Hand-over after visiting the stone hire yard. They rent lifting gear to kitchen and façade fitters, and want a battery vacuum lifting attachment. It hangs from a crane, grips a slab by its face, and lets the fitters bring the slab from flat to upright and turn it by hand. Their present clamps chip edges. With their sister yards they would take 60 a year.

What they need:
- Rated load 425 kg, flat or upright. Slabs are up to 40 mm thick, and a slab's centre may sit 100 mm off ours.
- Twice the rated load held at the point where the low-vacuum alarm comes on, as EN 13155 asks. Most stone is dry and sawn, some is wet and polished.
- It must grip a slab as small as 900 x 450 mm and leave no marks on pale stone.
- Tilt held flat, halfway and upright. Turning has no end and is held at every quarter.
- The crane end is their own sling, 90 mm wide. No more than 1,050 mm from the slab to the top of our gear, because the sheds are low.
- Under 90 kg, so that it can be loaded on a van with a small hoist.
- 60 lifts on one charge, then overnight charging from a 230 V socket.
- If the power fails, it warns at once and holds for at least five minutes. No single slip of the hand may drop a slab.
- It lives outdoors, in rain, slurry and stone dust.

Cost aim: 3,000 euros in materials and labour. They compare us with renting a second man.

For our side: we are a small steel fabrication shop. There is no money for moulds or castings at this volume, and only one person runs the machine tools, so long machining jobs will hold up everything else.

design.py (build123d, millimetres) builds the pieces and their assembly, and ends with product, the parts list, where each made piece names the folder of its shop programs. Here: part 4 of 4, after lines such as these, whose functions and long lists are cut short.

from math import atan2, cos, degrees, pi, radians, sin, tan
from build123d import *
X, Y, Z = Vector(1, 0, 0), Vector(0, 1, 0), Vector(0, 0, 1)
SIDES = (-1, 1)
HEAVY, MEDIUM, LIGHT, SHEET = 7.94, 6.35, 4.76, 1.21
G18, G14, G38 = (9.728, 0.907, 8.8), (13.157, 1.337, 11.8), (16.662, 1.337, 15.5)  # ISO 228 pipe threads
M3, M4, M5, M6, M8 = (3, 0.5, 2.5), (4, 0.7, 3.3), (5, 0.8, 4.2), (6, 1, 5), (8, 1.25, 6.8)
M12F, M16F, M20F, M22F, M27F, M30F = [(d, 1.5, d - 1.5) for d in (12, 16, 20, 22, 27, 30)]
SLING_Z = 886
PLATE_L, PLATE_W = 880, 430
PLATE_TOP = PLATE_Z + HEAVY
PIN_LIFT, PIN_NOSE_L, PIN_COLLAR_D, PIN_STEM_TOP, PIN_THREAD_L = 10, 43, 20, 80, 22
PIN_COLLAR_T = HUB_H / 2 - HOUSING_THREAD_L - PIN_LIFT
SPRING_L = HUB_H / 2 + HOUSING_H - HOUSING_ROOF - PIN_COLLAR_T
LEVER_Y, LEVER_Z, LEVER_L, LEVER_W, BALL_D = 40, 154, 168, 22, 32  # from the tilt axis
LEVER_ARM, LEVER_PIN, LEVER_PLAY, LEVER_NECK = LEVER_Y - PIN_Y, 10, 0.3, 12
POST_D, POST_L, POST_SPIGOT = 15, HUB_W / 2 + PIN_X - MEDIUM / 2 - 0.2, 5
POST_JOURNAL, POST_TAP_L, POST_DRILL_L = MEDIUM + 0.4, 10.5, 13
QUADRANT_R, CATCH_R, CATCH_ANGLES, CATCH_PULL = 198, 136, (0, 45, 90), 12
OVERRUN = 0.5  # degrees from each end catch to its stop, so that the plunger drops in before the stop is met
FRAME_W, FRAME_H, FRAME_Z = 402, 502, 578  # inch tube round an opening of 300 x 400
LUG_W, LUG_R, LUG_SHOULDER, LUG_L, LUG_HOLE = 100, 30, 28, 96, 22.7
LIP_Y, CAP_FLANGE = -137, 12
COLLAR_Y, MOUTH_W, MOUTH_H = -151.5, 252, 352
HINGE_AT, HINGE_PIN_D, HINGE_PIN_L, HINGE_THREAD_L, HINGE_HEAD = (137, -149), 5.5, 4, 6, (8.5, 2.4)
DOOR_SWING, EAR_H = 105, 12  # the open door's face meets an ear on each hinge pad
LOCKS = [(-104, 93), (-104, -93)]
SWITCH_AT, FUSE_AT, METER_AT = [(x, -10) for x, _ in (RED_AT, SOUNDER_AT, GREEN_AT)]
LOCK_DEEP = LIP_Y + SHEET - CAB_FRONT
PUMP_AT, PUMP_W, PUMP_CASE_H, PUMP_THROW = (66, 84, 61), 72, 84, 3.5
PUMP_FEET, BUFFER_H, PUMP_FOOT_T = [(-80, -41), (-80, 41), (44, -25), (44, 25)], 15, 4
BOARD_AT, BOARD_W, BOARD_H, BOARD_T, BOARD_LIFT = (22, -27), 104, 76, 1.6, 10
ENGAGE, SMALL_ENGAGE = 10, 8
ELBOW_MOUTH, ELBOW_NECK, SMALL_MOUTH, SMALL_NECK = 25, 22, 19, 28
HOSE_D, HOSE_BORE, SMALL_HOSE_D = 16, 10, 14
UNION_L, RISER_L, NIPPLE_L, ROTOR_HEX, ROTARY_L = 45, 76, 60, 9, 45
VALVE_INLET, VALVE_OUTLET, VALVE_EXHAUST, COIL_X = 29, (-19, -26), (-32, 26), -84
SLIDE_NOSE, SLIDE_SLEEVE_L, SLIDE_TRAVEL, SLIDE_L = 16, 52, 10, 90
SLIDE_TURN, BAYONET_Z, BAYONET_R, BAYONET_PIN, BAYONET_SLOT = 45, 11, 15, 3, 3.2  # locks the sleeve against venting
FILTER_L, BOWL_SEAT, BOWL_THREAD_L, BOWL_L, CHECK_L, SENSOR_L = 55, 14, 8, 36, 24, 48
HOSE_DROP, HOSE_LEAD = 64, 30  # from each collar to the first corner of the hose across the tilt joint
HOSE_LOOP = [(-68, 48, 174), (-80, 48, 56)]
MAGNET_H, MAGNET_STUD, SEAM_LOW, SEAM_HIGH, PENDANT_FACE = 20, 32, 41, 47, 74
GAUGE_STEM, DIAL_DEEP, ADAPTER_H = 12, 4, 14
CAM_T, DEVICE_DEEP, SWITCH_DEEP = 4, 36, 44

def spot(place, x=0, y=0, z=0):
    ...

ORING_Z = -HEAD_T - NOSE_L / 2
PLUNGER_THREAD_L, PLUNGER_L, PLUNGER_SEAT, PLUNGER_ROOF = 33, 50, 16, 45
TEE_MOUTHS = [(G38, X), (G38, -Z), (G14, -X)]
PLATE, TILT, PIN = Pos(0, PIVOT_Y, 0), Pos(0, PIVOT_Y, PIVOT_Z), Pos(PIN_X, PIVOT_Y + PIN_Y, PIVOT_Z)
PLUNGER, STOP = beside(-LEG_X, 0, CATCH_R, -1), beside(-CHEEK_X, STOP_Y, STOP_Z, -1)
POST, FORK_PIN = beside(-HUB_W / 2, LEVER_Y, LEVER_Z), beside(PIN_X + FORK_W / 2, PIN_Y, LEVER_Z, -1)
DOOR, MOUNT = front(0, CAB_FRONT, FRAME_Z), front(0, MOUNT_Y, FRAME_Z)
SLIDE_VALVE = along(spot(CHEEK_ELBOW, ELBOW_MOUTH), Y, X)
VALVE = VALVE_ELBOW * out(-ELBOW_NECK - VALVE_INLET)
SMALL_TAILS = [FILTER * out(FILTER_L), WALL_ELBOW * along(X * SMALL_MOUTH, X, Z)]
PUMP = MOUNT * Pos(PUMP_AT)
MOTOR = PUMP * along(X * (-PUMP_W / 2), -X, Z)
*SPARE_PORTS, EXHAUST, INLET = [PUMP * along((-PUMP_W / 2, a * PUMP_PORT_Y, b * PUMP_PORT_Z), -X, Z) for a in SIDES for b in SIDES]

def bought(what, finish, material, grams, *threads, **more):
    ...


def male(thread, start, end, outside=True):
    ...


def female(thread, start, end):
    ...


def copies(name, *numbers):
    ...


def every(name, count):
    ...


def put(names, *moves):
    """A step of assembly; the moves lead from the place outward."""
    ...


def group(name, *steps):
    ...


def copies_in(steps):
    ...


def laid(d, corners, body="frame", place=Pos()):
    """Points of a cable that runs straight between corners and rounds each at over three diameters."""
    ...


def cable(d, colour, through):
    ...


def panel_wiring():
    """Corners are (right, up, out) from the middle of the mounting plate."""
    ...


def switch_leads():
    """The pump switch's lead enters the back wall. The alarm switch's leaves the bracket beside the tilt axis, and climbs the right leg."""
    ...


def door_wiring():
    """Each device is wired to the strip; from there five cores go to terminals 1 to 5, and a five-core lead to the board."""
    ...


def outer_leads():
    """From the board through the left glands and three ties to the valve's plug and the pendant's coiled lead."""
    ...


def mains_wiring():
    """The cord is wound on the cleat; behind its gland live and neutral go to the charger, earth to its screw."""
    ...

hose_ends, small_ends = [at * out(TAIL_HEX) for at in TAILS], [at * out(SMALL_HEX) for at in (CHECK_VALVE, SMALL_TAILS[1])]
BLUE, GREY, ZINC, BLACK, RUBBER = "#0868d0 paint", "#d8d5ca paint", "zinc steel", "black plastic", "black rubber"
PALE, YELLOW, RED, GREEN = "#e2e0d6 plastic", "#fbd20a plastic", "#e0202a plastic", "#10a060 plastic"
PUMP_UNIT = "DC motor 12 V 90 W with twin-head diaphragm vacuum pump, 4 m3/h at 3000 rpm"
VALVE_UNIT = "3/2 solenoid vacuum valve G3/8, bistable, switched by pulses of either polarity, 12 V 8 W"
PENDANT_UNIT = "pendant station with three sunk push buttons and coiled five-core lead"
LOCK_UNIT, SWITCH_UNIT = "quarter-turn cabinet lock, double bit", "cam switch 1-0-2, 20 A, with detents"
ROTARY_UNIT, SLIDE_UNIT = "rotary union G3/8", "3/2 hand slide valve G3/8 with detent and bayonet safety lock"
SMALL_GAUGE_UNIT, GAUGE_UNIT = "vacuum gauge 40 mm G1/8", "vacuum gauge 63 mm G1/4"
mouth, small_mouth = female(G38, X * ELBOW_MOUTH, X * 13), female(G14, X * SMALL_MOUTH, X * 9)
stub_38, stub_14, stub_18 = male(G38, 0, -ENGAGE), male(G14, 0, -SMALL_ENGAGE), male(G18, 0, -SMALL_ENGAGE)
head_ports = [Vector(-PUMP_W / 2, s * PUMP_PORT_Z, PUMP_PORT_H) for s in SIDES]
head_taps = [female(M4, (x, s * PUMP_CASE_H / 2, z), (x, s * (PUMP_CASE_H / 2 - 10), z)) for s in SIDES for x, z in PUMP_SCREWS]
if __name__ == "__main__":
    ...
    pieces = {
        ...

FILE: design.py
        "Elbow": bought("galvanised elbow 3/8", ZINC, "cast iron", 75, mouth, female(G38, -ELBOW_MOUTH, -13)),
        "Riser tee": bought("galvanised reducing tee 3/8 x 3/8 x 1/4", ZINC, "cast iron", 95,
                            *[female(thread, way * ELBOW_MOUTH, way * 13) for thread, way in TEE_MOUTHS]),
        "Street elbow": bought("galvanised street elbow 3/8", ZINC, "cast iron", 75, mouth, male(G38, 3 - ELBOW_NECK, -ELBOW_NECK - ENGAGE)),
        "Small elbow": bought("long street elbow 1/4", "nickel", "brass", 60, small_mouth, male(G14, 3 - SMALL_NECK, -SMALL_NECK - SMALL_ENGAGE)),
        "Pipe union": bought("galvanised union 3/8, male ends", ZINC, "cast iron", 170, stub_38, male(G38, UNION_L, UNION_L + ENGAGE)),
        "Hose tail": bought("hose tail G3/8 x 10", "brass", "brass", 36, stub_38),
        "Small hose tail": bought("hose tail G1/4 x 8", "brass", "brass", 20, stub_14),
        "Inlet tail": bought("hose tail G1/8 x 8", "brass", "brass", 12, stub_18),
        "Hose clip": bought("ear hose clip 16", "stainless steel", "stainless steel", 4),
        "Small hose clip": bought("ear hose clip 14", "stainless steel", "stainless steel", 3),
        "Swivel hose": bought("vacuum hose 10 x 16, 250 long", RUBBER, "rubber NBR", 40, flexible=True),
        "Reserve hose": bought("vacuum hose 8 x 14, 125 long", RUBBER, "rubber NBR", 16, flexible=True),
        "Suction hose": bought("vacuum hose 8 x 14, 76 long", RUBBER, "rubber NBR", 10, flexible=True),
        "Slide valve body": bought(SLIDE_UNIT, "nickel", "brass", 230, stub_38, female(G38, SLIDE_L, SLIDE_L - ENGAGE - 1)),
        "Slide valve sleeve": bought(SLIDE_UNIT, "#d01828 paint", "aluminium", 90),
        "Gauge adapter": bought("adapter G1/4 to G1/8", "nickel", "brass", 28, stub_14, female(G18, ADAPTER_H, 4)),
        "Plate gauge case": bought(SMALL_GAUGE_UNIT, BLACK, "ABS", 55, stub_18),
        "Plate gauge dial": bought(SMALL_GAUGE_UNIT, "white paint", "aluminium", 3),
        "Plate gauge needle": bought(SMALL_GAUGE_UNIT, "black paint", "aluminium", 0.2),
        "Plate gauge window": bought(SMALL_GAUGE_UNIT, "clear", "PC", 2),
        "Reserve gauge case": bought(GAUGE_UNIT, "stainless steel", "stainless steel", 190, stub_14),
        "Reserve gauge dial": bought(GAUGE_UNIT, "white paint", "aluminium", 7),
        "Reserve gauge needle": bought(GAUGE_UNIT, "black paint", "aluminium", 0.3),
        "Reserve gauge window": bought(GAUGE_UNIT, "clear", "PC", 4),
        "Solenoid valve": bought(VALVE_UNIT, "#c4bca6 paint", "aluminium", 420, female(G38, VALVE_INLET, VALVE_INLET - 12),
                                 *[female(t, (x, 0, z), (x, 0, z * 14 / 26)) for t, (x, z) in ((G38, VALVE_OUTLET), (G14, VALVE_EXHAUST))]),
        "Valve coil": bought(VALVE_UNIT, "#3a3a3a plastic", "PA6", 110, female(M3, 28, 20)),
        "Valve plug": bought("valve connector EN 175301-803 A", BLACK, "PA6", 24),
        "Valve silencer": bought("sintered silencer G1/4", "brass", "brass", 20, stub_14),
        "Exhaust silencer": bought("sintered silencer G1/8, female", "brass", "brass", 13, female(G18, 0, SMALL_ENGAGE + 0.5)),
        "Exhaust tail": bought("hose tail G1/8 x 8 with sealing ring", "brass", "brass", 12, stub_18),
        "Exhaust hose": bought("vacuum hose 8 x 14, 150 long", RUBBER, "rubber NBR", 19, flexible=True),
        "Drain screw": bought("sealing screw G1/4", "brass", "brass", 19, stub_14),
        "Port screw": bought("sealing screw G1/8", "brass", "brass", 11, stub_18),
        "Filter head": bought("head of vacuum filter and water trap G1/4", BLACK, "PP", 28, stub_14,
                              female(G14, FILTER_L, FILTER_L - SMALL_ENGAGE - 2),
                              male(M30F, (BOWL_SEAT, 0, FILTER_L / 2), (BOWL_SEAT + BOWL_THREAD_L, 0, FILTER_L / 2))),
        "Filter bowl": bought("screw-on bowl with its sealing ring", "clear", "PC", 15, female(M30F, 0, BOWL_THREAD_L + 2.5)),
        "Filter element": bought("filter element 80 micron", "white plastic", "PP", 2),
        "Check valve": bought("screw-in non-return valve G1/4 with hose tail 8", "brass", "brass", 32, stub_14),
        "Vacuum switch": bought("adjustable vacuum switch G1/4, 4 A, IP65, with two-core lead", ZINC, "steel", 90, stub_14),

        "Pump crankcase": bought(PUMP_UNIT, "aluminium", "aluminium", 620, *head_taps),
        "Pump motor": bought(PUMP_UNIT, "black paint", "steel", 900),
        "Pump rotor": bought(PUMP_UNIT, "steel", "steel", 520),
        "Pump rod": bought(PUMP_UNIT, "aluminium", "aluminium", 45),
        "Pump diaphragm": bought(PUMP_UNIT, RUBBER, "rubber EPDM", 8, flexible=True),
        "Pump valve plate": bought(PUMP_UNIT, "aluminium", "aluminium", 75),
        "Pump flap sheet": bought(PUMP_UNIT, RUBBER, "rubber EPDM", 6),
        "Pump head": bought(PUMP_UNIT, "aluminium", "aluminium", 170, *[female(G18, at, at + X * 12) for at in head_ports]),
        "Rubber buffer": bought("rubber buffer 15 x 15 M4, type B", RUBBER, "rubber NR", 7, male(M4, 0, -6), female(M4, BUFFER_H, BUFFER_H - 6)),

        "Battery": bought("sealed lead-acid battery 12 V 12 Ah", "#303236 plastic", "ABS", 3800),
        "Push-on terminal": bought("insulated push-on terminal 6.3 for 2.5 mm2", "#2050b0 plastic", "brass", 1.5),
        "Backup cell": bought("alkaline cell 9 V 6LR61", "#303236 paint", "steel", 46),
        "Cell holder": bought("self-adhesive holder for a 9 V cell, with contacts and leads", BLACK, "ABS", 9),
        "Charger": bought("lead-acid trickle charger 230 V to 13.8 V 1.5 A, fused", "#1c70c8 plastic", "PC", 210),
        "DIN rail": bought("top-hat rail EN 60715 35 x 7.5", ZINC, "steel", 30),
        "Circuit breaker": bought("DC circuit breaker 16 A", "white plastic", "PA6", 110),
        "Pump relay": bought("power relay 12 V 16 A on rail socket, with diode", "#3060a8 plastic", "PA6", 65),
        "Terminal": bought("rail terminal 4 mm2, four wires", "grey plastic", "PA6", 9),
        "Terminal strip": bought("terminal strip, 12 ways, flat base", "white plastic", "PA6", 40),
        "Foam tape": bought("double-sided acrylic foam tape, pad 120 x 16 x 1.1", "grey rubber", "foam", 1.5),
        "Wire clamp": bought("self-adhesive flat cable clamp 48", "grey plastic", "PA6", 5),
        "Earth terminal": bought("ring terminal M5", "tin", "copper", 1),
        "Board spacer": bought("hexagon spacer M3 x 10", "nickel", "brass", 2, male(M3, 0, -6), female(M3, BOARD_LIFT, BOARD_LIFT - 7)),
        "Two-pole connector": bought("keyed header and terminal plug 3.81, 2 poles", "#40a060 plastic", "PA6", 2),
        "Five-pole connector": bought("keyed header and terminal plug 3.81, 5 poles", "#40a060 plastic", "PA6", 5),
        "Vent hood": bought("snap-in enclosure vent 30", PALE, "PA6", 18),
        "Cable gland": bought("cable gland M16x1.5 with strain relief", PALE, "PA6", 7, male(M16F, 0, -8)),
        "Breather": bought("drain breather M16x1.5", PALE, "PA6", 5, male(M16F, 0, -8)),
        "Gland nut": bought("counter nut M16x1.5", PALE, "PA6", 1.5, female(M16F, 0, 5)),
        "Parking clip": bought("self-adhesive spring clip 20 to 22", BLACK, "PA6", 4, flexible=True),
        "Mains plug": bought("mains plug CEE 7/7", BLACK, "PVC", 50),
        "Cable tie": bought("cable tie 4.8", BLACK, "PA6", 0.5, flexible=True),
        "Valve tie": bought("cable tie 3.6", BLACK, "PA6", 0.5, flexible=True),
        "Lead clip": bought("cushioned cable clamp DIN 3016, 6 x 12", ZINC, "steel", 5),

        "Lock housing": bought(LOCK_UNIT, BLACK, "PA6", 9, male(M22F, 0, -18)),
        "Lock insert": bought(LOCK_UNIT, "chrome", "zinc", 17, female(M5, -LOCK_DEEP - CAM_T + 0.2, -LOCK_DEEP + 7)),
        "Lock tongue": bought("tongue 32 for quarter-turn lock", ZINC, "steel", 15),
        "Panel nut": bought("panel nut M22x1.5", BLACK, "PA6", 2, female(M22F, 0, 5)),
        "Red lamp": bought("LED pilot lamp 22 mm red 12 V 0.3 W", RED, "PC", 18, male(M22F, 0, -14)),
        "Green lamp": bought("LED pilot lamp 22 mm green 12 V 0.3 W", GREEN, "PC", 18, male(M22F, 0, -14)),
        "Sounder": bought("panel buzzer 22 mm 12 V 0.3 W", "#8c8a82 plastic", "PC", 18, male(M22F, 0, -14)),
        "Switch bezel": bought(SWITCH_UNIT, BLACK, "PA6", 16, male(M22F, 0, -10)),
        "Switch dial": bought(SWITCH_UNIT, "#dcdcdc paint", "aluminium", 5),
        "Switch knob": bought(SWITCH_UNIT, BLACK, "PA6", 9),
        "Cam switch": bought(SWITCH_UNIT, "grey plastic", "PA6", 90, female(M22F, 0, 12)),
        "Fuse holder": bought("panel fuse holder with fuse 5 x 20, 3.15 A", BLACK, "PA6", 8, male(M12F, 0, -10)),
        "Holder nut": bought("panel nut M12x1.5", BLACK, "PA6", 0.5, female(M12F, 0, 4)),
        "Charge meter": bought("snap-in charge indicator 12 V 0.2 W", BLACK, "ABS", 25),

        "Pendant magnet": bought("pot magnet 66 with M6 stud, 350 N", "chrome", "magnet", 190, male(M6, MAGNET_H, MAGNET_STUD)),
        "Pendant back": bought(PENDANT_UNIT, YELLOW, "PP", 85, female(M6, MAGNET_H, MAGNET_STUD + 2)),
        "Pendant band": bought(PENDANT_UNIT, BLACK, "PP", 10),
        "Pendant front": bought(PENDANT_UNIT, YELLOW, "PP", 110),
        "Button collar": bought(PENDANT_UNIT, BLACK, "PA6", 35),
        "Red button": bought(PENDANT_UNIT, "#e85a50 plastic", "PA6", 2),
        "Green button": bought(PENDANT_UNIT, "#50c088 plastic", "PA6", 2),
        "Blanking cap": bought(PENDANT_UNIT, "#605a4c plastic", "PA6", 5),
        "Pendant boot": bought(PENDANT_UNIT, "#3c3c40 plastic", "PVC", 80),
    }

    pump_parts = ["Pump crankcase", "Pump motor", "Pump rotor", "Pump rod",
                  *[n for part in ("diaphragm", "valve plate", "flap sheet", "head") for n in every("Pump " + part, 2)]]
    pendant_parts = ["Pendant back", "Pendant band", "Pendant front", *every("Button collar", 3), *every("Red button", 2),
                     "Green button", "Blanking cap", "Pendant boot"]
    gauge_parts = [" gauge " + part for part in ("case", "dial", "needle", "window")]
    order = [
        group("frame",
              put("Bottom tube"), put("Left tube", -X * 60), put("Right tube", X * 60), put("Top tube", Z * 60),
              put([*every("Small boss", 2), "Valve boss"], -Y * 20), put("Small boss-3", -Z * 20), put("Small boss-4", X * 20),
              put("Left leg", -Z * 20), put("Right leg", -Z * 20), put("Leg web", -Y * 40), put("Stop peg", X * 30),
              put("Lug-1", -Y * 20), put("Lug-2", Y * 20), put(every("Cabinet bearer", 2), Y * 70),
              put(copies("Handle arm", 1, 2), -Z * 20), put(copies("Handle arm", 3, 4), Z * 20), put(every("Handle tube", 2), -Y * 40),
              put("Side loop-1", -X * 20), put("Side loop-2", X * 20),
              *[put(name, Z * 30) for name in ("Weld stud-5", "Lead clip-4", "Stud nut-5")],
              *[put(f"{name}-{n}", X * 20 * s, Y * 90) for name in ("Lead clip", "Clip screw") for n, s in enumerate(SIDES, 2)],
              put("Tilt bush-1", X * 20, -Z * 60), put("Tilt bush-2", -X * 20, -Z * 60)),
        group("bracket",
              put("Hub"), put("Quadrant", -X * 20), put("Lever post", X * 20), put("Cross block", X * 20), put("Right cheek", X * 20),
              put("Cheek boss", -X * 20), put("Grip tube", X * 240), put("Hub bush-1", -Z * 30), put("Hub bush-2", Z * 40, X * 5),
              put("Turn pin", Z * 80), put("Turn spring", Z * 90), put("Pin housing", Z * 90),
              put("Stop bolt", X * 40), put("Stop collar", -X * 40), put("Stop nut", -X * 30), put("Lead clip", Y * 20), put("Clip screw", Y * 20),
              put("Nipple", Y * 15, Z * 90), put("Elbow", Y * 15, Z * 90), put("Hose tail-2", Z * 30),
              put("Gauge adapter", Z * 70), put(["Plate" + part for part in gauge_parts], Z * 60),
              put("Street elbow-1", -X * 30), put(["Slide valve body", "Slide valve sleeve"], Y * 30), put("Hose tail-3", Y * 30)),
        group("plate",
              put("Index foot"), put("Spindle", -Z * 100), put("Oval plate", -Z * 40),
              put(every("Washer M8", 4), Z * 20), put(every("Foot bolt", 4), Z * 30),
              put("Spindle O-ring", -Z * 20), put("Seal carrier", -Z * 30), put(every("Stud sleeve", 8), -Z * 30), put(every("Rim stud", 8), -Z * 50),
              put(every("Rim nut", 8), Z * 20), put("Strainer", -Z * 20), put("Friction mat", -Z * 20), put("Seal", -Z * 30),
              put("Spacer ring", Z * 100), put("Dust ring", Z * 100)),
        group("board", put("Control board"), put([*every("Two-pole connector", 3), *every("Five-pole connector", 2)], -Y * 20)),
        group("panel",
              put("Mounting plate"), put(["DIN rail", "Charger", "Earth terminal-1"], -Y * 20), put("Earth terminal-2", -Y * 20),
              put("Loom bracket", -Y * 50), put([*every("Bracket screw", 2), "Wire clamp-1"], -Y * 80),
              put([*every("Screw M4", 4), "Earth screw"], -Y * 50), put([*every("Board spacer", 4), *every("Rubber buffer", 4)], -Y * 50),
              put("@board", -Y * 50), put(every("Board screw", 4), -Y * 50),
              *[put(name, -Y * 80) for name in ("Circuit breaker", "Pump relay", *every("Terminal", 6))]),
        group("pump",
              put(pump_parts), put(copies("Head screw", 1, 2, 3, 4), -Z * 40), put(copies("Head screw", 5, 6, 7, 8), Z * 40),
              put([*every("Port screw", 2), "Exhaust tail-1", "Inlet tail"], -X * 30),
              put("Suction hose", -X * 30), put("Small hose clip-4", -X * 85), put("Small hose clip-3", -X * 20)),
        group("manifold",
              put("Wall manifold"), put("Small elbow-2", Z * 20), put("Filter head", X * 20), put("Small hose tail-1", X * 20)),
        group("cabinet",
              put("Cabinet shell"), put("Cabinet sill-1", -Z * 40), put("Cabinet sill-2", Z * 40),
              put("Cabinet floor", -Z * 30), put("Cabinet roof", Z * 30), put(["Hinge pad", "Upper hinge pad"], -Y * 30),
              put(every("Weld stud", 2), Z * 30, X * 5, -Y * 120),
              *[put(name, -X * 30, -Y * 120) for name in ("Weld stud-3", "Washer M5-1", "Earth terminal-3", "Earth terminal-4", "Stud nut-3")],
              put(["Vent hood-1", *every("Cable gland", 2)], -X * 20), put(["Vent hood-2", "Cable gland-3"], X * 20),
              put("Cable gland-4", Y * 20), put(["Cable gland-5", "Breather"], -Z * 20),
              put(every("Gland nut", 2), X * 40, -Y * 100), put("Gland nut-3", -X * 40, -Y * 100), put("Gland nut-4", -Y * 170),
              put(copies("Gland nut", 5, 6), Z * 40, -X * 30, -Y * 100),
              put("Cord cleat", X * 20), put(every("Wall screw", 2), -X * 30), put(copies("Wall screw", 3, 4), X * 30),
              put(every("Wall nut", 2), X * 40, -Y * 100), put(copies("Wall nut", 3, 4), -X * 40, -Y * 100),
              put("Exhaust tail-2", -Y * 170), put("Exhaust silencer", Y * 20)),
        group("door",
              put("Door"), put("Hinge knuckle-1", Z * 10, Y * 30), put("Hinge knuckle-2", -Z * 10, Y * 30),
              *[put(name, Y * 30) for name in ("Weld stud-4", "Washer M5-2", "Earth terminal-5", "Stud nut-4")],
              put(["Lock housing-1", "Lock insert-1"], -Y * 40), put(["Lock housing-2", "Lock insert-2"], -Y * 40),
              put(["Red lamp", "Sounder", "Green lamp", "Fuse holder", "Charge meter"], -Y * 50),
              put([*every("Panel nut", 5), "Holder nut"], Y * 50), put(every("Lock tongue", 2), Y * 20), put(every("Lock screw", 2), Y * 20),
              put(["Switch bezel", "Switch dial", "Switch knob"], -Y * 30), put("Cam switch", Y * 50),
              put("Foam tape", Y * 50), put(["Terminal strip", "Wire clamp-2", "Cell holder"], Y * 50), put("Backup cell", Y * 50),
              put("Door gasket", Y * 8, -X * 20, Y * 50)),

        put("@plate"), put("@bracket", Z * 100), put("Thrust washer", Z * 40, X * 20, Z * 150), put("Spindle nut", Z * 40, X * 20, Z * 150),
        put("Keeper screw", Z * 200), put(["Rotary union stem", "Rotary union housing"], Z * 200),
        *[put(name, Z * 150) for name in ("Fork nut-1", "Coupling nut", "Link rod", "Fork nut-2", "Fork nut-3", "Fork head")],
        group("lever", put("Turn lever"), put("Knob stud", -Y * 20), put("Ball knob", -Y * 30)),
        {**put("@lever", X * 8, Z * 100), "turn": {"at": spot(POST), "axis": -X, "angle": 40}},
        put("Lever washer", X * 80), put("Lever screw", X * 80),
        put("Fork pin", X * 80), put("Fork clip", -Y * 40),
        put("Riser", Z * 120), put("Riser tee", Z * 40), put("Hose tail-1", -Y * 40), put("Vacuum switch-2", Y * 40),
        put("Hose clip-1", -Y * 30), put("Hose clip-2", Z * 30), put("Hose clip-3", Y * 30), {"put": ["Swivel hose-1"], "in_place": "threaded"},
        put("@frame", Z * 260), put("Tilt sleeve-1", -X * 30), put("Tilt sleeve-2", X * 30),
        *[put(f"{name}-{n}", X * 40 * s) for name in ("Lock washer", "Tilt screw") for n, s in enumerate(SIDES, 1)],
        group("plunger", put(["Plunger body", "Plunger pin", "Plunger spring", "Plunger knob"]), put("Plunger nut", X * 40)),
        put("@plunger", -X * 30),
        put("Sling sleeve", Y * 130), put("Washer M16-2", Y * 20), put("Sling bolt", Y * 160), put("Washer M16-1", -Y * 40), put("Sling nut", -Y * 40),
        put("Drain screw", -Z * 12, Y * 70), put("Check valve", -Y * 40), put("Vacuum switch-1", X * 20, Y * 50),
        put("Street elbow-2", -Y * 30), put("Pipe union", -X * 20),
        put("@cabinet", -Y * 240), put(every("Cabinet bolt", 4), Y * 70), put(every("Cabinet nut", 4), -Y * 170),
        put("@panel", -Y * 170), put(every("Mounting nut", 4), -Y * 170),
        put("@manifold", X * 25, -Y * 120), put(every("Lock washer M4", 4), -X * 70), put(copies("Screw M4", 5, 6, 7, 8), -X * 70),
        put("@pump", X * 19, -Y * 25, -X * 19, -Y * 170), put(copies("Screw M4", 9, 10, 11, 12), -Y * 170),
        put("Filter element", -Z * 10, -Y * 90), put("Filter bowl", -Z * 35, -Y * 100),
        put("Small hose clip-5", -X * 22, Z * 17, -Y * 120), put("Small hose clip-6", -Y * 22, Z * 42, -Y * 150),
        {"put": ["Exhaust hose-1"], "in_place": "threaded"},
        put("Small elbow-1", -X * 50), *[put(name, Plane(SMALL_TAILS[1]).z_dir * 22) for name in ("Small hose tail-2", "Small hose clip-2")],
        put("Small hose clip-1", -Y * 22), {"put": ["Reserve hose-1"], "in_place": "threaded"},
        put("Battery tray", Z * 13, X * 15, Z * 10, -Y * 160), put("Battery", Z * 23, -Y * 160),
        group("strap", put("Battery strap"), put("Battery pad", -Z * 110)),
        put("@strap", Z * 23, -Y * 41, Z * 80, X * 15, -Y * 100), put("Stud nut-1", Z * 30, X * 5, -Y * 120), put("Stud nut-2", Z * 30, -Y * 120),
        put(every("Push-on terminal", 2), Z * 10, -Y * 130),
        group("valve",
              put(["Solenoid valve", "Valve coil"]), put(["Street elbow-3", "Valve silencer"], Z * 20), put("Hose tail-4", -Z * 20),
              put("Valve plug", -Y * 20), put("Valve plug screw", -Y * 40)),
        put("@valve", -X * 11, -Z * 6, -Y * 150), put("Hose clip-4", -Z * 30, -Y * 100), put(["Reserve" + part for part in gauge_parts], -Y * 30),
        {**put("@door", X * 14, -Y * 80), "turn": {"at": (SHEET - MOUTH_W / 2, LIP_Y + SHEET, FRAME_Z), "axis": -Z, "angle": 5}},
        put("Hinge screw-1", -Z * 20), put("Hinge screw-2", Z * 20),
        put("Parking clip", X * 20), put("Mains plug", X * 40),
        group("pendant", put(pendant_parts), put("Pendant magnet", X * 20)), put("@pendant", -X * 80),
        {"put": [*every("Cable tie", 3), "Valve tie-1"], "in_place": "tied"},
    ]

    groups = {step["group"]: copies_in(step["steps"]) for step in order if "group" in step}
    bodies = {
        "sling": ["Sling sleeve-1", "Sling bolt-1", *every("Washer M16", 2), "Sling nut-1"],
        "tilt plunger": ["Plunger pin-1", "Plunger knob-1"],
        "turn pin": ["Turn pin-1", "Coupling nut-1", "Link rod-1", *every("Fork nut", 3), "Fork head-1", "Fork pin-1", "Fork clip-1"],
        "turn lever": ["Turn lever-1", "Knob stud-1", "Ball knob-1"],
        "valve sleeve": ["Slide valve sleeve-1"],
        "pump rotor": ["Pump rotor-1"],
        "pump rod": ["Pump rod-1"],
        "upper lock": ["Lock insert-1", "Lock tongue-1", "Lock screw-1"],
        "lower lock": ["Lock insert-2", "Lock tongue-2", "Lock screw-2"],
        "switch knob": ["Switch knob-1"],
        "plate": [*groups["plate"], "Thrust washer-1", "Spindle nut-1", "Keeper screw-1", "Rotary union stem-1"],
    }
    on_bracket = ["Rotary union housing-1", "Riser-1", "Riser tee-1", "Hose tail-1", "Swivel hose-1", *every("Hose clip", 3), "Lever washer-1",
                  "Lever screw-1", "Vacuum switch-2", *every("Tilt sleeve", 2), *every("Lock washer", 2), *every("Tilt screw", 2)]
    for body, names in (("door", groups["door"] + every("Hinge screw", 2)), ("bracket", groups["bracket"] + on_bracket), ("frame", copies_in(order))):
        bodies[body] = [n for n in names if not any(n in taken for taken in bodies.values())]

    def joined(how, first, *others):
        return [[*put([first, other])["put"], how] for other in others]

    def joint(name, kind, on, moves, at, axis, travel=None, **more):
        return {"name": name, "type": kind, "on": on, "moves": moves, "at": at, "axis": axis, **({"range": travel} if travel else {}), **more}

    lever_swing = round(degrees(atan2(PIN_LIFT, LEVER_ARM)), 1)
    hose_way = [spot(hose_ends[3]), spot(hose_ends[3], z=HOSE_DROP), *HOSE_LOOP, spot(hose_ends[2], z=HOSE_LEAD), spot(hose_ends[2])]
    valve_hose = laid(HOSE_D, hose_way)[:-4] + laid(HOSE_D, hose_way, "bracket")[-4:]

    product = {
        "name": "Battery vacuum slab lifter 880 x 430, 425 kg",
        "yearly": 60,
        "pieces": pieces,
        "bodies": bodies,
        "joins": [
            # Screws without a locking nut are set in thread locker, and pipe threads in sealant; neither is listed
            # MAG welds; those of the reserve and its bosses are airtight
            *joined("weld", "Bottom tube", "Left tube", "Right tube", "Small boss-2", "Small boss-3", "Valve boss", "Left leg", "Right leg",
                    "Leg web", "Handle arm-1", "Handle arm-2"),
            *joined("weld", "Top tube", "Left tube", "Right tube", *every("Lug", 2), "Handle arm-3", "Handle arm-4"),
            *joined("weld", "Left tube", "Small boss-1", "Small boss-4", "Side loop-1", *every("Cabinet bearer", 2)),
            *joined("weld", "Right tube", "Side loop-2", *every("Cabinet bearer", 2)),
            *joined("weld", "Leg web", "Left leg", "Right leg"), *joined("weld", "Stop peg", "Right leg"),
            *joined("weld", "Handle tube-1", "Handle arm-1", "Handle arm-3"), *joined("weld", "Handle tube-2", "Handle arm-2", "Handle arm-4"),
            # The hub is welded along its ends and underside; its top stays clear for the thrust washer and the pin housing
            *joined("weld", "Quadrant", "Hub", "Cross block", "Grip tube", "Cheek boss", "Lever post"),
            *joined("weld", "Right cheek", "Hub", "Cross block", "Grip tube"),
            *joined("weld", "Spindle", "Index foot"),
            # TIG and stud welds
            *joined("weld", "Turn lever", "Knob stud"), *joined("weld", "Handle arm-1", "Weld stud-5"),
            *joined("weld", "Cabinet shell", "Cabinet floor", "Cabinet roof", *every("Cabinet sill", 2)),
            *joined("weld", "Cabinet floor", "Cabinet sill-1", "Hinge pad-1", *every("Weld stud", 2)),
            *joined("weld", "Cabinet roof", "Cabinet sill-2", "Upper hinge pad"),
            *joined("weld", "Cabinet shell", "Hinge pad", "Upper hinge pad", "Weld stud-3"),
            *joined("weld", "Door", *every("Hinge knuckle", 2), "Weld stud-4"),
            *joined("press", "Hub", *every("Hub bush", 2)), *joined("press", "Tilt bush-1", "Left leg"), *joined("press", "Tilt bush-2", "Right leg"),
            *joined("press", "Tilt sleeve-1", "Quadrant"), *joined("press", "Tilt sleeve-2", "Right cheek"), *joined("press", "Strainer", "Seal carrier"),
            *joined("press", "Filter element", "Filter head"),  # a push fit, which the bowl keeps home
            *joined("press", "Dust ring", "Spacer ring"),  # stretched on
            # Sleeves and stud heads are bedded in elastic sealant, so that no air passes the seal by their holes
            *joined("glue", "Seal carrier", *every("Stud sleeve", 8)),
            *joined("glue", "Seal carrier", "Seal", "Friction mat"), *joined("glue", "Door", "Door gasket", "Wire clamp-2"),
            *joined("glue", "Foam tape", "Door", "Terminal strip"),
            *joined("glue", "Loom bracket", "Wire clamp-1"), *joined("glue", "Door", "Cell holder"), *joined("snap", "Cell holder", "Backup cell"),
            *joined("press", "Battery", *every("Push-on terminal", 2)), *joined("tie", "Valve tie", "Street elbow-3"),
            *joined("glue", "Battery pad", "Battery strap"), *joined("glue", "Parking clip", "Cabinet shell"),
            *joined("snap", "DIN rail", "Circuit breaker", "Pump relay", *every("Terminal", 6)),
            *joined("snap", "Cabinet shell", *every("Vent hood", 2)), *joined("snap", "Charge meter", "Door"),
            *joined("solder", "Control board", *every("Two-pole connector", 3), *every("Five-pole connector", 2)),
            *joined("clamp", "Swivel hose", *every("Hose clip", 2)), *joined("press", "Swivel hose", *every("Hose tail", 2)),
            *joined("clamp", "Reserve hose", *every("Small hose clip", 2)), *joined("press", "Reserve hose", "Check valve", "Small hose tail-2"),
            *joined("clamp", "Suction hose", *copies("Small hose clip", 3, 4)), *joined("press", "Suction hose", "Small hose tail-1", "Inlet tail"),
            *joined("clamp", "Exhaust hose", *copies("Small hose clip", 5, 6)), *joined("press", "Exhaust hose", *every("Exhaust tail", 2)),
            *joined("clamp", "Mains plug", "Parking clip"), *joined("magnet", "Pendant magnet", "Left tube"),
        ],
        "joints": [
            joint("swing", "hinge", "sling", "frame", Z * SLING_Z, Y, [-90, 90], holds_by="load"),
            # A hand tilts the empty plate; a heavy slab is tilted on its lower edge, with the crane taking the weight
            joint("tilt", "hinge", "frame", "bracket", spot(TILT), X, [-OVERRUN, 90 + OVERRUN], after={"tilt catch": CATCH_PULL},
                  holds_by=["Plunger pin-1", "Quadrant-1"]),
            # One hand steadies an upright slab by its end and takes its moment off the pin, the other lifts the ball
            joint("turn", "hinge", "bracket", "plate", spot(TILT), Z, after={"turn release": lever_swing}, holds_by=["Turn pin-1", "Index foot-1"]),
            joint("tilt catch", "slide", "frame", "tilt plunger", spot(PLUNGER), -X, [0, CATCH_PULL]),
            joint("turn release", "hinge", "bracket", "turn lever", spot(POST, z=POST_L + POST_JOURNAL / 2), -X, [0, lever_swing]),
            joint("turn catch", "slide", "bracket", "turn pin", spot(PIN), Z, [0, PIN_LIFT]),
            # Venting the plate by hand takes two actions: turn the sleeve, then slide it
            joint("slide valve", "turn-slide", "bracket", "valve sleeve", spot(SLIDE_VALVE), Y, {"slide": [0, SLIDE_TRAVEL], "turn": [0, SLIDE_TURN]},
                  after={"slide valve.turn": SLIDE_TURN}, holds_by=["Slide valve sleeve-1", "Slide valve body-1"]),
            joint("pump", "hinge", "frame", "pump rotor", spot(MOTOR), X),
            joint("pump stroke", "slide", "frame", "pump rod", spot(PUMP), Z, [-PUMP_THROW, PUMP_THROW]),
            joint("door", "hinge", "frame", "door", (*HINGE_AT, FRAME_Z), Z, [0, DOOR_SWING], after={"upper lock": 90, "lower lock": 90}, holds_by="hand"),
            # Shut, a lock is held mostly by the gasket pressing its tongue on the cabinet's lip
            *[joint(name, "hinge", "door", name, spot(DOOR, *at), Y, [0, 90], holds_by=[f"Lock insert-{n}", f"Lock housing-{n}"])
              for n, name, at in zip((1, 2), ("upper lock", "lower lock"), LOCKS)],
            joint("main switch", "hinge", "door", "switch knob", spot(DOOR, *SWITCH_AT), Y, [-45, 45], holds_by=["Switch knob-1", "Switch bezel-1"]),
        ],
        "stops": [{"joint": "tilt", "at": -OVERRUN, "between": ["Stop collar-1", "Left leg-1"]},
                  {"joint": "tilt", "at": 90 + OVERRUN, "between": ["Right cheek-1", "Stop peg-1"]},
                  {"joint": "door", "at": DOOR_SWING, "between": ["Door-1", "Hinge pad-1"]},
                  {"joint": "tilt catch", "at": 0, "between": ["Plunger knob-1", "Plunger body-1"]},
                  {"joint": "tilt catch", "at": CATCH_PULL, "between": ["Plunger pin-1", "Plunger body-1"]},
                  {"joint": "turn catch", "at": 0, "between": ["Turn pin-1", "Hub-1"]},
                  {"joint": "turn catch", "at": PIN_LIFT, "between": ["Turn pin-1", "Pin housing-1"]}],
        "loops": [{"between": ["turn lever", "turn pin"], "type": "slot", "at": spot(PIN, z=LEVER_Z), "axis": X, "along": Y},
                  {"between": ["pump rod", "pump rotor"], "type": "slot", "at": spot(PUMP, z=PUMP_THROW), "axis": X, "along": Y}],
        "springs": [{"copy": "Turn spring-1", "from": ["turn pin", spot(PIN, z=PIN_COLLAR_T)], "to": ["bracket", spot(PIN, z=PIN_COLLAR_T + SPRING_L)]},
                    {"copy": "Plunger spring-1", "from": ["tilt plunger", spot(PLUNGER, z=PLUNGER_SEAT)], "to": ["frame", spot(PLUNGER, z=PLUNGER_ROOF)]}],
        "bends": [[name, "Pump rod-1"] for name in every("Pump diaphragm", 2)],
        # Tilt and turn are moved by hand; the only motor is the pump's: 90 W at 3000 rpm
        "drives": [{"joint": "pump", "by": ["Pump motor-1", "Pump rotor-1"], "rated": 0.22, "peak": 0.8, "speed": 18000}],
        "tools": [{"on": "Seal carrier-1", "at": spot(PLATE), "payload_kg": 425}],

        # Rails
        #   230 V AC, 0.2 A: mains plug, cord, right gland, fused charger. Earth: mounting plate, stud on the wall, stud on the door.
        #   Battery, 12 V, 16 A: battery, circuit breaker, terminal 1, door strip, common of the cam switch (2.5 mm2).
        #   Charge, 13.8 V, 1.5 A: charger, terminal 2, switch position 1. Run, 12 V, 9 A: switch position 2, terminal 3.
        #   Control, 12 V, 3.15 A: run rail, door fuse, terminal 4, charge meter and board (0.75 mm2). Terminals 5 and 6 are 0 V.
        #   Warning, 50 mA: the control rail or, when that fails, the 9 V cell on the door (J3.5), each through a diode.
        #   The outer leads have resettable fuses of their own on the board: F1 for pendant and valve, F2 for the alarm switch.
        # Loads and sensors
        #   Pump motor, 7.5 A: 16 A pump relay on the run rail; vacuum switch 1, on the reserve, feeds its coil from 74% up to 80%.
        #   Vacuum switch 2, on the riser, with no valve or hose between it and the plate, closes above 70%: J2, relay K1, green lamp.
        #   While gripping, K1 at rest feeds red lamp and sounder (J3): at low vacuum, with a cut lead, and when the supply fails.
        #   Solenoid valve, 0.7 A while a button is held: J5, grey lead. Without current it stays as it is, gripping or released.
        #   Pendant: J4, black lead. Green grips. One red button switches +12 V, the other 0 V; held together for 2 s they pull in
        #   K2, and the reversed current through both of them releases. No one core or button can release.
        #   Latching relay K3 follows the valve: released, the red lamp burns and the sounder is silent.
        #   Below 11.2 V the sounder chirps. Position 0 of the cam switch cuts the pump and the pendant.
        # The first cable is the 10 x 16 vacuum hose across the tilt joint, 380 long, held on its tails by hose clips 3 and 4
        "cables": [cable(HOSE_D, "black", valve_hose), *outer_leads(), *panel_wiring(), *door_wiring(), *mains_wiring(), *switch_leads()],
        "order": order,
        "show": [{"move": {"main switch": 45}, "seconds": 0.3}, {"move": {"pump": 1440}, "seconds": 0.4, "steady": True},
                 {"light": True, "seconds": 0.2}, {"move": {"swing": 8}, "seconds": 0.6},
                 {"move": {"swing": 0, "tilt catch": CATCH_PULL}, "seconds": 0.6}, {"move": {"tilt": 90}, "seconds": 1.5},
                 {"move": {"tilt catch": 0, "turn release": lever_swing}, "seconds": 0.4}, {"move": {"turn": 180}, "seconds": 2.2},
                 {"move": {"turn release": 0}, "seconds": 0.3}],
        "carries": [{"on": ["Seal carrier-1"], "newtons": 4170}],
        "stands": False,
        "mounted": ["Sling sleeve-1"],  # it hangs in a crane's sling, which takes no moment, and parks on its plate
        "spec": {
            "grams": 73000,
            "size": [PLATE_L, None, SLING_Z + LUG_R], "volts": 12, "watts": 100,
            # The rated slab upright, 100 from the tilt axis and 100 off the turn axis. These moments reach the catches through
            # the plate, not through grip or sling
            "loads": [{"joint": "tilt", "newton_metres": 417}, {"joint": "turn", "newton_metres": 417}],
            # The pressure lies below the atmosphere's, and the hose across the tilt joint links the two flows
            "flows": [{"of": "air", "bar": 0.8, "in": spot(PLATE, z=PLATE_TOP + ORING_Z), "out": spot(SLIDE_VALVE, z=SLIDE_L - 2 * ENGAGE), "bore": 4,
                       "open": {"slide valve.slide": 0}, "shut": {"slide valve.turn": SLIDE_TURN, "slide valve.slide": SLIDE_TRAVEL}},
                      {"of": "air", "bar": 0.8, "in": spot(VALVE, VALVE_OUTLET[0]), "out": spot(INLET, z=-2 * SMALL_ENGAGE), "bore": 4}],
        },
    }
